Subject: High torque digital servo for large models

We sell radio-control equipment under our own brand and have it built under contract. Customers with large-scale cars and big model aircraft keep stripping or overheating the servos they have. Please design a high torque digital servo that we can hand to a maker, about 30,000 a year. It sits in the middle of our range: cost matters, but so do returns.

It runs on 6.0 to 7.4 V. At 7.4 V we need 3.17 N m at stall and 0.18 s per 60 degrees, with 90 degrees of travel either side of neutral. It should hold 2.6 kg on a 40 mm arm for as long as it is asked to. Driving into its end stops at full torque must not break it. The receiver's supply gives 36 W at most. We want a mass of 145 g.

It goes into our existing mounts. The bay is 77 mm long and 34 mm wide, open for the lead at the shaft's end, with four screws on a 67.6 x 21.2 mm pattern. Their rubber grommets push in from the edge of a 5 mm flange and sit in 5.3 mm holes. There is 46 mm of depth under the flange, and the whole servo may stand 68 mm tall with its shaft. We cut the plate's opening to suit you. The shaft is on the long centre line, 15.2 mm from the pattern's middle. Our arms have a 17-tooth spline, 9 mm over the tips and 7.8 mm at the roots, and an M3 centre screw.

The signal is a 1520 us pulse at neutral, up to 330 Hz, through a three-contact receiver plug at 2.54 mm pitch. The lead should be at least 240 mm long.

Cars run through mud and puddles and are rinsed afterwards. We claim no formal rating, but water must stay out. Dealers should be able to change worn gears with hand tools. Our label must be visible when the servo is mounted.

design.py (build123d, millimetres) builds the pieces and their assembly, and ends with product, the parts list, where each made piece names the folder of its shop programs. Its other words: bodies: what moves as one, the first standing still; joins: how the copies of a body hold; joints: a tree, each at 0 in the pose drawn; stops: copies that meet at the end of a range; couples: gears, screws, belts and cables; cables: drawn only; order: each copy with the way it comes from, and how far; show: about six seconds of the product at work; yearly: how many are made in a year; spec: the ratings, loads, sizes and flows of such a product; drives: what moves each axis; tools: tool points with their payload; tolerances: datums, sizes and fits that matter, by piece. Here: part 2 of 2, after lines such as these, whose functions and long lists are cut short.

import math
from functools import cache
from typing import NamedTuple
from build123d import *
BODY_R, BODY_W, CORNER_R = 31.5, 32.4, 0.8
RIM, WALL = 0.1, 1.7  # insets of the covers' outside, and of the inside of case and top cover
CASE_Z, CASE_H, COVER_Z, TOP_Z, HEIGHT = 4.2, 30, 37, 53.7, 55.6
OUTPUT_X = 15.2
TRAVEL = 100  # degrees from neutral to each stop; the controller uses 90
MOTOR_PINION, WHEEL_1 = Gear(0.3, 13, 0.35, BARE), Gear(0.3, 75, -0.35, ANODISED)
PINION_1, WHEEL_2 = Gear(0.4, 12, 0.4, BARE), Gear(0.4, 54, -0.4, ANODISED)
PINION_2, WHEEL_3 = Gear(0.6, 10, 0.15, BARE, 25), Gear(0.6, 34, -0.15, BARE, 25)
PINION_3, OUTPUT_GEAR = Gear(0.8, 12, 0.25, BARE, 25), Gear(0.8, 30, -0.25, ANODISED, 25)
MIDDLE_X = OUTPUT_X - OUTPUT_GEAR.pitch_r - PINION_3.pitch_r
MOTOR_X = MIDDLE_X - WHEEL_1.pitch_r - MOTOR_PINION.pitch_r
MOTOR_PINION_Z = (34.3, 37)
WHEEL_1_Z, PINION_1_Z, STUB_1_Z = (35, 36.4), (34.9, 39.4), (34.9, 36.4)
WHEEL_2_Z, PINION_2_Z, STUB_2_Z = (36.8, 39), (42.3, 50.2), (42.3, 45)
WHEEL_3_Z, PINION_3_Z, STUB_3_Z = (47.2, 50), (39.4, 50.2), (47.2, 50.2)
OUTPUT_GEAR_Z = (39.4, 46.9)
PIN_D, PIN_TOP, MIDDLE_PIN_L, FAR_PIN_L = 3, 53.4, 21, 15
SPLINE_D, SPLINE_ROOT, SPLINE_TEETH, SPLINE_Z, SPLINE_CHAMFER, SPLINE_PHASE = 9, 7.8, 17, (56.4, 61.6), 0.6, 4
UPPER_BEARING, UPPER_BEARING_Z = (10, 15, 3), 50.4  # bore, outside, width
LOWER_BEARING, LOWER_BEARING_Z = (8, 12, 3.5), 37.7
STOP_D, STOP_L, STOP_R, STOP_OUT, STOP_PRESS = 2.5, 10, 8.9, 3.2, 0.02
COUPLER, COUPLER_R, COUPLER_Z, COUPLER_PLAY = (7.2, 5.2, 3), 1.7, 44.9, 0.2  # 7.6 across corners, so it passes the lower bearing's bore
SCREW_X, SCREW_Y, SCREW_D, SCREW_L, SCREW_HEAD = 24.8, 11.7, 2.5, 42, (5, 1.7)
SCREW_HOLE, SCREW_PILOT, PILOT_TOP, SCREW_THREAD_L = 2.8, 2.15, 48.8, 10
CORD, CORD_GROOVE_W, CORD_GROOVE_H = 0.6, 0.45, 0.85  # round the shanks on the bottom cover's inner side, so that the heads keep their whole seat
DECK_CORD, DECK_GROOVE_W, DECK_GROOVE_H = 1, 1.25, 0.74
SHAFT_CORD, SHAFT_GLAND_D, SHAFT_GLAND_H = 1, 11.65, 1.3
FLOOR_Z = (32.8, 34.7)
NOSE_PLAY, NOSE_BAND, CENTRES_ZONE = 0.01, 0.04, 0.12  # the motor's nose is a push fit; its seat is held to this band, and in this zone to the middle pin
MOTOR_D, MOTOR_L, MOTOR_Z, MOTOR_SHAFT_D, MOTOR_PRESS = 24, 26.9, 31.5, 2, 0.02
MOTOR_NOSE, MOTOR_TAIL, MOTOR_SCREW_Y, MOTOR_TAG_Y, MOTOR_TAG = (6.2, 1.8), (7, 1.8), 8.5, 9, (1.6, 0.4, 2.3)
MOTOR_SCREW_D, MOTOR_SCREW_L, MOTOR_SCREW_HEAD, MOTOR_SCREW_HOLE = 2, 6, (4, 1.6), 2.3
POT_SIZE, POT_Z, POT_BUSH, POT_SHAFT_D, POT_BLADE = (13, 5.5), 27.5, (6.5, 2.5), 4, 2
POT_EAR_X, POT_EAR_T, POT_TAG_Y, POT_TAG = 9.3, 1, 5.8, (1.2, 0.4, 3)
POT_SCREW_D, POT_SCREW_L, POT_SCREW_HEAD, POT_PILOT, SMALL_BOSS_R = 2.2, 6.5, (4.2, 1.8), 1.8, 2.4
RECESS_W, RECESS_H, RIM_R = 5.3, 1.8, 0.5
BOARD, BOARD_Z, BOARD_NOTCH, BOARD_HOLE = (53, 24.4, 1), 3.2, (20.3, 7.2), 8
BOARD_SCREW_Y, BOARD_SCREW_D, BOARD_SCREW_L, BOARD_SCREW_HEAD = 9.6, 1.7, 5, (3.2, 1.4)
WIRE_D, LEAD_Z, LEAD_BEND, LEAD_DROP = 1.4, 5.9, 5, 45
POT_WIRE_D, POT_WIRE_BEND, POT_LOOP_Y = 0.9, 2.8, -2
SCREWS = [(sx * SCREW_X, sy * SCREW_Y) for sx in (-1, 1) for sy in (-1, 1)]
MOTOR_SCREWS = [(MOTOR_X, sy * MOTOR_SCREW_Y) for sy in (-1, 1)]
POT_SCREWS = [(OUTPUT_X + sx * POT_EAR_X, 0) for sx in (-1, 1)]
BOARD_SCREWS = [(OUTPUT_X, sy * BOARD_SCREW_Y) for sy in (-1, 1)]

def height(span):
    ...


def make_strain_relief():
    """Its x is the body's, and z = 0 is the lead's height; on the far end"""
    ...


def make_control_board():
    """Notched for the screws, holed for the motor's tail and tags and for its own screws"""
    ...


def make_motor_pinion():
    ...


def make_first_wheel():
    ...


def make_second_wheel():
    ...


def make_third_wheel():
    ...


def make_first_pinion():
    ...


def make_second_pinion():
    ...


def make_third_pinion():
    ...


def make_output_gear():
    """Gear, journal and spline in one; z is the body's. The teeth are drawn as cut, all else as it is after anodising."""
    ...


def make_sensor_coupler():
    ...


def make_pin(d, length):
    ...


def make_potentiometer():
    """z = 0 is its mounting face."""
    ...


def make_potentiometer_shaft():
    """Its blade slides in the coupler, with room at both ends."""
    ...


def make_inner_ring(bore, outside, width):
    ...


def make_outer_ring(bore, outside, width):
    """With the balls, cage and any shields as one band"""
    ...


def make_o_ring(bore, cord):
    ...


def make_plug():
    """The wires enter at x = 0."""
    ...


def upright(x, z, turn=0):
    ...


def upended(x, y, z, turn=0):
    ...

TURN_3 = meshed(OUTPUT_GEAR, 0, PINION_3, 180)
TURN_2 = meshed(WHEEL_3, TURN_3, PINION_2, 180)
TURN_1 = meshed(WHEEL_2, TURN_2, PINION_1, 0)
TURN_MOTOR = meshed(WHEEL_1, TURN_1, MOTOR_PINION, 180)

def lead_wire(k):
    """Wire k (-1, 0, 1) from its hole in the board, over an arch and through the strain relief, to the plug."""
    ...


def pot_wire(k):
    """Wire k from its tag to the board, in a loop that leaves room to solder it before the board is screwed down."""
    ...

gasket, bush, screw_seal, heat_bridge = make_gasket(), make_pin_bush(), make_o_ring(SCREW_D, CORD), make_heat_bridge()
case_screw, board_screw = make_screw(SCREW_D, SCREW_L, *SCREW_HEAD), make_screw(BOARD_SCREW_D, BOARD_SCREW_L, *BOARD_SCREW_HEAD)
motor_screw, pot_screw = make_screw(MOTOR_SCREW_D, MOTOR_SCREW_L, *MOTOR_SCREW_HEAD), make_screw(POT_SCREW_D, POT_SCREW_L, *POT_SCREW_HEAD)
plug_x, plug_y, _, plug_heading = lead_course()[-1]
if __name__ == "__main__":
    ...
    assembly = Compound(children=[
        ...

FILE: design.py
        upright(MOTOR_X, MOTOR_Z - MOTOR_L) * make_pin(MOTOR_SHAFT_D, MOTOR_PINION_Z[1] - MOTOR_Z + MOTOR_L),  # Motor shaft-1
        *[upright(MOTOR_X, 0, turn) * heat_bridge for turn in (0, 180)],  # Heat bridge
        *[Pos(x, y, FLOOR_Z[1]) * motor_screw for x, y in MOTOR_SCREWS],  # Motor screw
        upright(MOTOR_X, MOTOR_PINION_Z[0], TURN_MOTOR) * make_motor_pinion(),  # Motor pinion-1
        upright(MIDDLE_X, WHEEL_1_Z[0], TURN_1) * make_first_wheel(),  # First wheel-1
        upright(MIDDLE_X, PINION_1_Z[0], TURN_1) * make_first_pinion(),  # First pinion-1
        upright(MOTOR_X, WHEEL_2_Z[0], TURN_2) * make_second_wheel(),  # Second wheel-1
        upright(MOTOR_X, PINION_2_Z[0], TURN_2) * make_second_pinion(),  # Second pinion-1
        upended(MIDDLE_X, 0, WHEEL_3_Z[1], TURN_3) * make_third_wheel(),  # Third wheel-1
        upended(MIDDLE_X, 0, PINION_3_Z[1], TURN_3) * make_third_pinion(),  # Third pinion-1
        upright(OUTPUT_X, 0) * make_output_gear(),  # Output gear-1
        upright(OUTPUT_X + STOP_R, OUTPUT_GEAR_Z[1] + STOP_OUT - STOP_L) * make_pin(STOP_D, STOP_L),  # Stop pin-1
        upright(OUTPUT_X, UPPER_BEARING_Z) * make_inner_ring(*UPPER_BEARING),  # Upper bearing inner ring-1
        upright(OUTPUT_X, UPPER_BEARING_Z) * make_outer_ring(*UPPER_BEARING),  # Upper bearing outer ring-1
        upright(OUTPUT_X, LOWER_BEARING_Z) * make_inner_ring(*LOWER_BEARING),  # Lower bearing inner ring-1
        upright(OUTPUT_X, LOWER_BEARING_Z) * make_outer_ring(*LOWER_BEARING),  # Lower bearing outer ring-1
        upright(OUTPUT_X, UPPER_BEARING_Z + UPPER_BEARING[2] + SHAFT_GLAND_H / 2) * make_o_ring(UPPER_BEARING[0], SHAFT_CORD),  # Shaft seal-1
        upright(OUTPUT_X, COUPLER_Z) * make_sensor_coupler(),  # Sensor coupler-1
        upright(OUTPUT_X, POT_Z) * make_potentiometer(),  # Potentiometer-1
        upright(OUTPUT_X, POT_Z) * make_potentiometer_shaft(),  # Potentiometer shaft-1
        *[upended(x, y, POT_Z - POT_EAR_T) * pot_screw for x, y in POT_SCREWS],  # Sensor screw
        Pos(0, 0, BOARD_Z) * make_control_board(),  # Control board-1
        *[upended(x, y, BOARD_Z) * board_screw for x, y in BOARD_SCREWS],  # Board screw
        Pos(0, 0, LEAD_Z) * make_strain_relief(),  # Strain relief-1
        Location((plug_x, plug_y, 0), (0, 0, plug_heading)) * make_plug(),  # Plug-1
        *[Pos(x, y, CASE_Z - CORD_GROOVE_H / 2) * screw_seal for x, y in SCREWS],  # Screw seal
        *[upended(x, y, RECESS_H) * case_screw for x, y in SCREWS],  # Case screw
    ])

NYLON = {"material": "PA6-GF30", "finish": "#1d1d22 plastic"}
WHEEL_ALLOY = {"material": "aluminium 7075-T6", "finish": "#8c8468 anodised aluminium"}
GEAR_STEEL = {"material": "alloy steel 42CrMo4", "finish": "steel"}
BRASS = {"material": "brass C360", "finish": "brass"}
MOTOR = "brushed DC motor 24 x 27, 7.4 V, 13500 rpm, stall 23 mN m at 4.8 A, with varistor ring and plastic end cap"
POT = "potentiometer 5 kohm linear, 13 mm, 220 degrees, flatted 4 mm shaft"
UPPER = {"bought": "ball bearing 6700 open 10x15x3", "material": "bearing steel 100Cr6", "finish": "steel"}
LOWER = {"bought": "ball bearing MR128ZZ 8x12x3.5", "material": "bearing steel 100Cr6", "finish": "steel"}
NITRILE = {"material": "rubber NBR", "finish": "black rubber"}
ABOVE, BELOW, Z_AXIS = [0, 0, 1], [0, 0, -1], [0, 0, 1]
copies = lambda name, count: [f"{name}-{k + 1}" for k in range(count)]
hinge = lambda name, body, x, z: {"name": name, "type": "hinge", "on": "frame", "moves": body, "at": [x, 0, z], "axis": Z_AXIS}
put = lambda way, travel, *names: {"put": list(names), "from": way, "travel": travel}

product = {
    "name": "High torque digital servo",
    "yearly": 30000,
    "pieces": {
        "Top cover": {"folder": "top_cover", **NYLON},
        "Gear deck": {"folder": "gear_deck", **NYLON},
        "Bottom cover": {"folder": "bottom_cover", **NYLON},
        "Middle case": {"folder": "middle_case", "material": "aluminium 6063-T6", "finish": "aluminium"},
        "Gasket": {"folder": "gasket", **NITRILE},
        "Strain relief": {"folder": "strain_relief", **NITRILE},
        "Label": {"folder": "label", "material": "PET", "finish": "black plastic"},
        "Pin bush": {"folder": "pin_bush", **BRASS},
        "Motor pinion": {"folder": "motor_pinion", **BRASS},
        "First wheel": {"folder": "first_wheel", **WHEEL_ALLOY},
        "Second wheel": {"folder": "second_wheel", **WHEEL_ALLOY},
        "Third wheel": {"folder": "third_wheel", **GEAR_STEEL},
        "First pinion": {"folder": "first_pinion", **GEAR_STEEL},
        "Second pinion": {"folder": "second_pinion", **GEAR_STEEL},
        "Third pinion": {"folder": "third_pinion", **GEAR_STEEL},
        "Output gear": {"folder": "output_gear", **WHEEL_ALLOY},
        "Sensor coupler": {"folder": "sensor_coupler", "material": "acetal (POM)", "finish": "white plastic"},
        "Control board": {"folder": "control_board", "material": "FR4", "finish": "green plastic"},
        "Motor": {"bought": MOTOR, "material": "steel DC01", "finish": "zinc steel", "grams": 38,
                  "threads": [{"male": False, "d": MOTOR_SCREW_D, "pitch": 0.4, "from": [0, y, 0], "to": [0, y, -2 * MOTOR_SCREW_D]} for _, y in MOTOR_SCREWS]},
        "Motor shaft": {"bought": MOTOR, "material": "stainless steel 420", "finish": "steel", "grams": 0.8},
        "Heat bridge": {"bought": "neutral-curing (alkoxy) heat-conducting silicone adhesive, 1.5 W/m K, from a cartridge", "material": "silicone", "finish": "white rubber", "grams": 0.15},
        "Potentiometer": {"bought": POT, "material": "PBT-GF30", "finish": "black plastic", "grams": 2},
        "Potentiometer shaft": {"bought": POT, "material": "PBT-GF30", "finish": "black plastic", "grams": 0.5},
        "Upper bearing inner ring": {**UPPER, "grams": 0.5},
        "Upper bearing outer ring": {**UPPER, "grams": 0.9},
        "Lower bearing inner ring": {**LOWER, "grams": 0.4},
        "Lower bearing outer ring": {**LOWER, "grams": 0.6},
        "Middle pin": {"bought": f"hardened ground steel pin {PIN_D} h6 x {MIDDLE_PIN_L}", "material": "bearing steel 100Cr6", "finish": "steel", "grams": 1.2},
        "Far pin": {"bought": f"hardened ground steel pin {PIN_D} h6 x {FAR_PIN_L}", "material": "bearing steel 100Cr6", "finish": "steel", "grams": 0.8},
        "Stop pin": {"bought": f"hardened ground dowel pin ISO 8734 {STOP_D} m6 x {STOP_L}", "material": "bearing steel 100Cr6", "finish": "steel", "grams": 0.4},
        "Shaft seal": {"bought": f"ORING {UPPER_BEARING[0]}x{SHAFT_CORD}"},
        "Screw seal": {"bought": f"ORING {SCREW_D}x{CORD}"},
        "Deck seal": {"bought": f"nitrile O-ring, bore 50, cord {DECK_CORD}", **NITRILE, "grams": 0.1},
        "Case screw": {"bought": f"thread-forming screw for plastics {SCREW_D}x{SCREW_L}, pan head", "material": "stainless steel 304", "finish": "steel", "grams": 1.8,
                       "threads": [{"male": True, "d": SCREW_D, "pitch": -1.1, "from": [0, 0, SCREW_THREAD_L - SCREW_L], "to": [0, 0, -SCREW_L]}]},
        "Motor screw": {"bought": f"ISO7045 M{MOTOR_SCREW_D}x{MOTOR_SCREW_L}"},
        "Sensor screw": {"bought": f"TAPPING {POT_SCREW_D}x{POT_SCREW_L}"},
        "Board screw": {"bought": f"TAPPING {BOARD_SCREW_D}x{BOARD_SCREW_L}"},
        "Plug": {"bought": "receiver plug, 3 contacts at 2.54 mm, crimped on a 265 mm lead", "material": "PBT-GF30", "finish": "black plastic", "grams": 0.6},
    },
    "bodies": {
        "frame": ["Middle case-1"],
        "output": ["Output gear-1", "Stop pin-1", "Upper bearing inner ring-1", "Lower bearing outer ring-1", "Sensor coupler-1", "Potentiometer shaft-1"],
        "third gear": ["Third wheel-1", "Third pinion-1"],
        "second gear": ["Second wheel-1", "Second pinion-1"],
        "first gear": ["First wheel-1", "First pinion-1"],
        "rotor": ["Motor shaft-1", "Motor pinion-1"],
    },
    "joins": [
        ["Motor pinion-1", "Motor shaft-1", "press"],
        ["First pinion-1", "First wheel-1", "press"],
        ["Second pinion-1", "Second wheel-1", "press"],
        ["Third pinion-1", "Third wheel-1", "press"],
        ["Stop pin-1", "Output gear-1", "press"],
        ["Sensor coupler-1", "Output gear-1", "press"],
        ["Upper bearing outer ring-1", "Top cover-1", "press"],
        ["Lower bearing outer ring-1", "Output gear-1", "press"],
        *[[name, "Top cover-1", "press"] for name in copies("Pin bush", 2)],
        *[[name, "Gear deck-1", "press"] for name in ("Middle pin-1", "Far pin-1")],
        *[[name, "Motor-1", "glue"] for name in copies("Motor screw", 2)],  # thread locker
        *[[name, side, "glue"] for name in copies("Heat bridge", 2) for side in ("Motor-1", "Middle case-1")],
        ["Label-1", "Top cover-1", "glue"],
        ["Control board-1", "Motor-1", "solder"],
    ],
    "joints": [
        {**hinge("output", "output", OUTPUT_X, UPPER_BEARING_Z), "range": [-TRAVEL, TRAVEL]},
        hinge("third gear", "third gear", MIDDLE_X, WHEEL_3_Z[0]),
        hinge("second gear", "second gear", MOTOR_X, STUB_2_Z[1]),
        hinge("first gear", "first gear", MIDDLE_X, WHEEL_1_Z[1]),
        hinge("rotor", "rotor", MOTOR_X, MOTOR_Z),
    ],
    "stops": [{"joint": "output", "at": end, "between": ["Stop pin-1", "Top cover-1"]} for end in (-TRAVEL, TRAVEL)],
    "couples": [
        {"follows": "third gear", "drive": "output", "ratio": -OUTPUT_GEAR.teeth / PINION_3.teeth, "between": ["Third pinion-1", "Output gear-1"]},
        {"follows": "second gear", "drive": "third gear", "ratio": -WHEEL_3.teeth / PINION_2.teeth, "between": ["Second pinion-1", "Third wheel-1"]},
        {"follows": "first gear", "drive": "second gear", "ratio": -WHEEL_2.teeth / PINION_1.teeth, "between": ["First pinion-1", "Second wheel-1"]},
        {"follows": "rotor", "drive": "first gear", "ratio": -WHEEL_1.teeth / MOTOR_PINION.teeth, "between": ["Motor pinion-1", "First wheel-1"]},
    ],
    # Through 221 : 1 at 70%, less the bridge's drop, the motor gives 2.8 N m and 0.20 s per 60 degrees at 6.0 V; at 7.4 V 0.16 s, and 3.3 N m at the 4.5 A limit.
    "drives": [{"joint": "output", "by": ["Motor-1", "Motor shaft-1"], "rated": 1.05, "peak": 3.17, "speed": 333, "brake": False}],
    "tools": [{"on": "Output gear-1", "at": [OUTPUT_X, 0, SPLINE_Z[1]], "payload_kg": 2.6}],
    # Rail VB: 6.0 to 7.4 V from the receiver, by the red and black wires (22 AWG) to J1 and through the fuse F1; 1.5 A at the rated torque, limited to 4.5 A.
    # Rail +4V: from U2 on the board, 10 mA, for the controller U1, the amplifier U5, the potentiometer and the thermistor.
    # Motor: H-bridge Q1 to Q4 with a gate driver for each leg (U3, U4), which drives it either way or brakes it; its tags are soldered into the board at M1.
    # Current: shunt R1 through the amplifier U5 to U1's comparator. Motor temperature: thermistor TH1 beside the can, in a bead of the same silicone.
    # Potentiometer: three wires to RV1, the wiper through a filter to U1's converter.
    # Command: white wire to J1, pulses of 3 to 5 V, 1520 us at neutral, up to 330 Hz. No holding brake and no stop button: cutting VB stops it.
    # U1's program (position loop, 90 degree limits, the comparator's level, 1.4 A after 1 s of stall, less when hot) is loaded at TP1 and isn't written here
    "cables": [
        *[{"d": WIRE_D, "finish": f"{colour} plastic", "through": lead_wire(k)} for k, colour in ((1, "black"), (0, "red"), (-1, "white"))],
        *[{"d": POT_WIRE_D, "finish": f"{colour} plastic", "through": pot_wire(k)} for k, colour in ((1, "red"), (0, "yellow"), (-1, "green"))],
    ],
    # Teeth and pins are greased and the board is lacquered before the covers go on; neither is listed
    "order": [
        {"put": ["Gear deck-1"]},
        {"group": "motor", "steps": [{"put": ["Motor-1", "Motor shaft-1"]}, put(ABOVE, 5, "Motor pinion-1")]},
        put(BELOW, 15, "@motor"),
        put(ABOVE, 15, *copies("Motor screw", 2)),
        put(BELOW, 20, "Potentiometer-1", "Potentiometer shaft-1"),
        put(BELOW, 25, *copies("Sensor screw", 2)),
        put(BELOW, 35, "Gasket-2"),
        put([0, 1, 0], 5, "Heat bridge-1"),
        put([0, -1, 0], 5, "Heat bridge-2"),
        put(BELOW, 35, "Middle case-1"),
        put(BELOW, 5, "Control board-1"),
        put(BELOW, 8, *copies("Board screw", 2)),  # the motor's tags are soldered after this
        put(BELOW, 8, "Strain relief-1"),
        {"group": "first gear", "steps": [{"put": ["First wheel-1"]}, put(ABOVE, 5, "First pinion-1")]},
        {"put": ["@first gear"], "path": [[1.25, 0, 0], [0, 0, 12]]},
        put(ABOVE, 15, "Middle pin-1", "Far pin-1"),
        {"group": "second gear", "steps": [{"put": ["Second wheel-1"]}, put(ABOVE, 5, "Second pinion-1")]},
        put(ABOVE, 18, "@second gear"),
        {"group": "output", "steps": [{"put": ["Output gear-1"]}, put(ABOVE, 22, "Stop pin-1"), put(BELOW, 12, "Sensor coupler-1"),
                                      put(BELOW, 5, "Lower bearing inner ring-1", "Lower bearing outer ring-1")]},
        # With the potentiometer centred its blade lies along the body; the stop pin, in line with the coupler's slot, points to the lead end.
        put(ABOVE, 18, "@output"),
        {"group": "third gear", "steps": [{"put": ["Third wheel-1"]}, put(BELOW, 5, "Third pinion-1")]},
        put(ABOVE, 24, "@third gear"),
        put(ABOVE, 28, "Deck seal-1"),
        {"group": "cover", "steps": [{"put": ["Top cover-1"]}, put(BELOW, 18, *copies("Pin bush", 2)), put(BELOW, 18, "Shaft seal-1"),
                                     put(BELOW, 18, "Upper bearing inner ring-1", "Upper bearing outer ring-1")]},
        put(ABOVE, 28, "@cover"),
        {"group": "bottom", "steps": [{"put": ["Bottom cover-1"]}, put(ABOVE, 5, "Gasket-1"), put(ABOVE, 5, *copies("Screw seal", 4))]},
        put(BELOW, 8, "@bottom"),
        # Tightened crosswise to 0.12 N m over the thread-forming torque: about 200 N each, twice what the seals ask and 15 MPa under a head.
        put(BELOW, 46, *copies("Case screw", 4)),
        put(ABOVE, 8, "Label-1"),
        put(ABOVE, 10, "Plug-1"),
    ],
    "show": [
        {"move": {"output": 90}, "seconds": 1},
        {"move": {"output": -90}, "seconds": 1.8},
        {"move": {"output": 45}, "seconds": 1.4},
        {"move": {"output": -30}, "seconds": 1},
        {"move": {"output": 0}, "seconds": 0.8},
    ],
    "tolerances": {
        "Gear deck": {"datums": [[0, BODY_W / 2 - 2 * RIM, COVER_Z], [MIDDLE_X, 0, FLOOR_Z[0]]],
                      "features": [{"at": [MOTOR_X - MOTOR_NOSE[0] / 2, 0, FLOOR_Z[0]], "size": [-NOSE_BAND, NOSE_BAND], "position": CENTRES_ZONE}]},
        "Motor pinion": {"features": [{"at": [0, 0, height(MOTOR_PINION_Z) / 2], "size": "H6", "ra": 0.8}]},
    },
    "spec": {"grams": 145, "volts": 7.4, "watts": 36, "loads": [{"joint": "output", "newton_metres": 3.17}]},
}
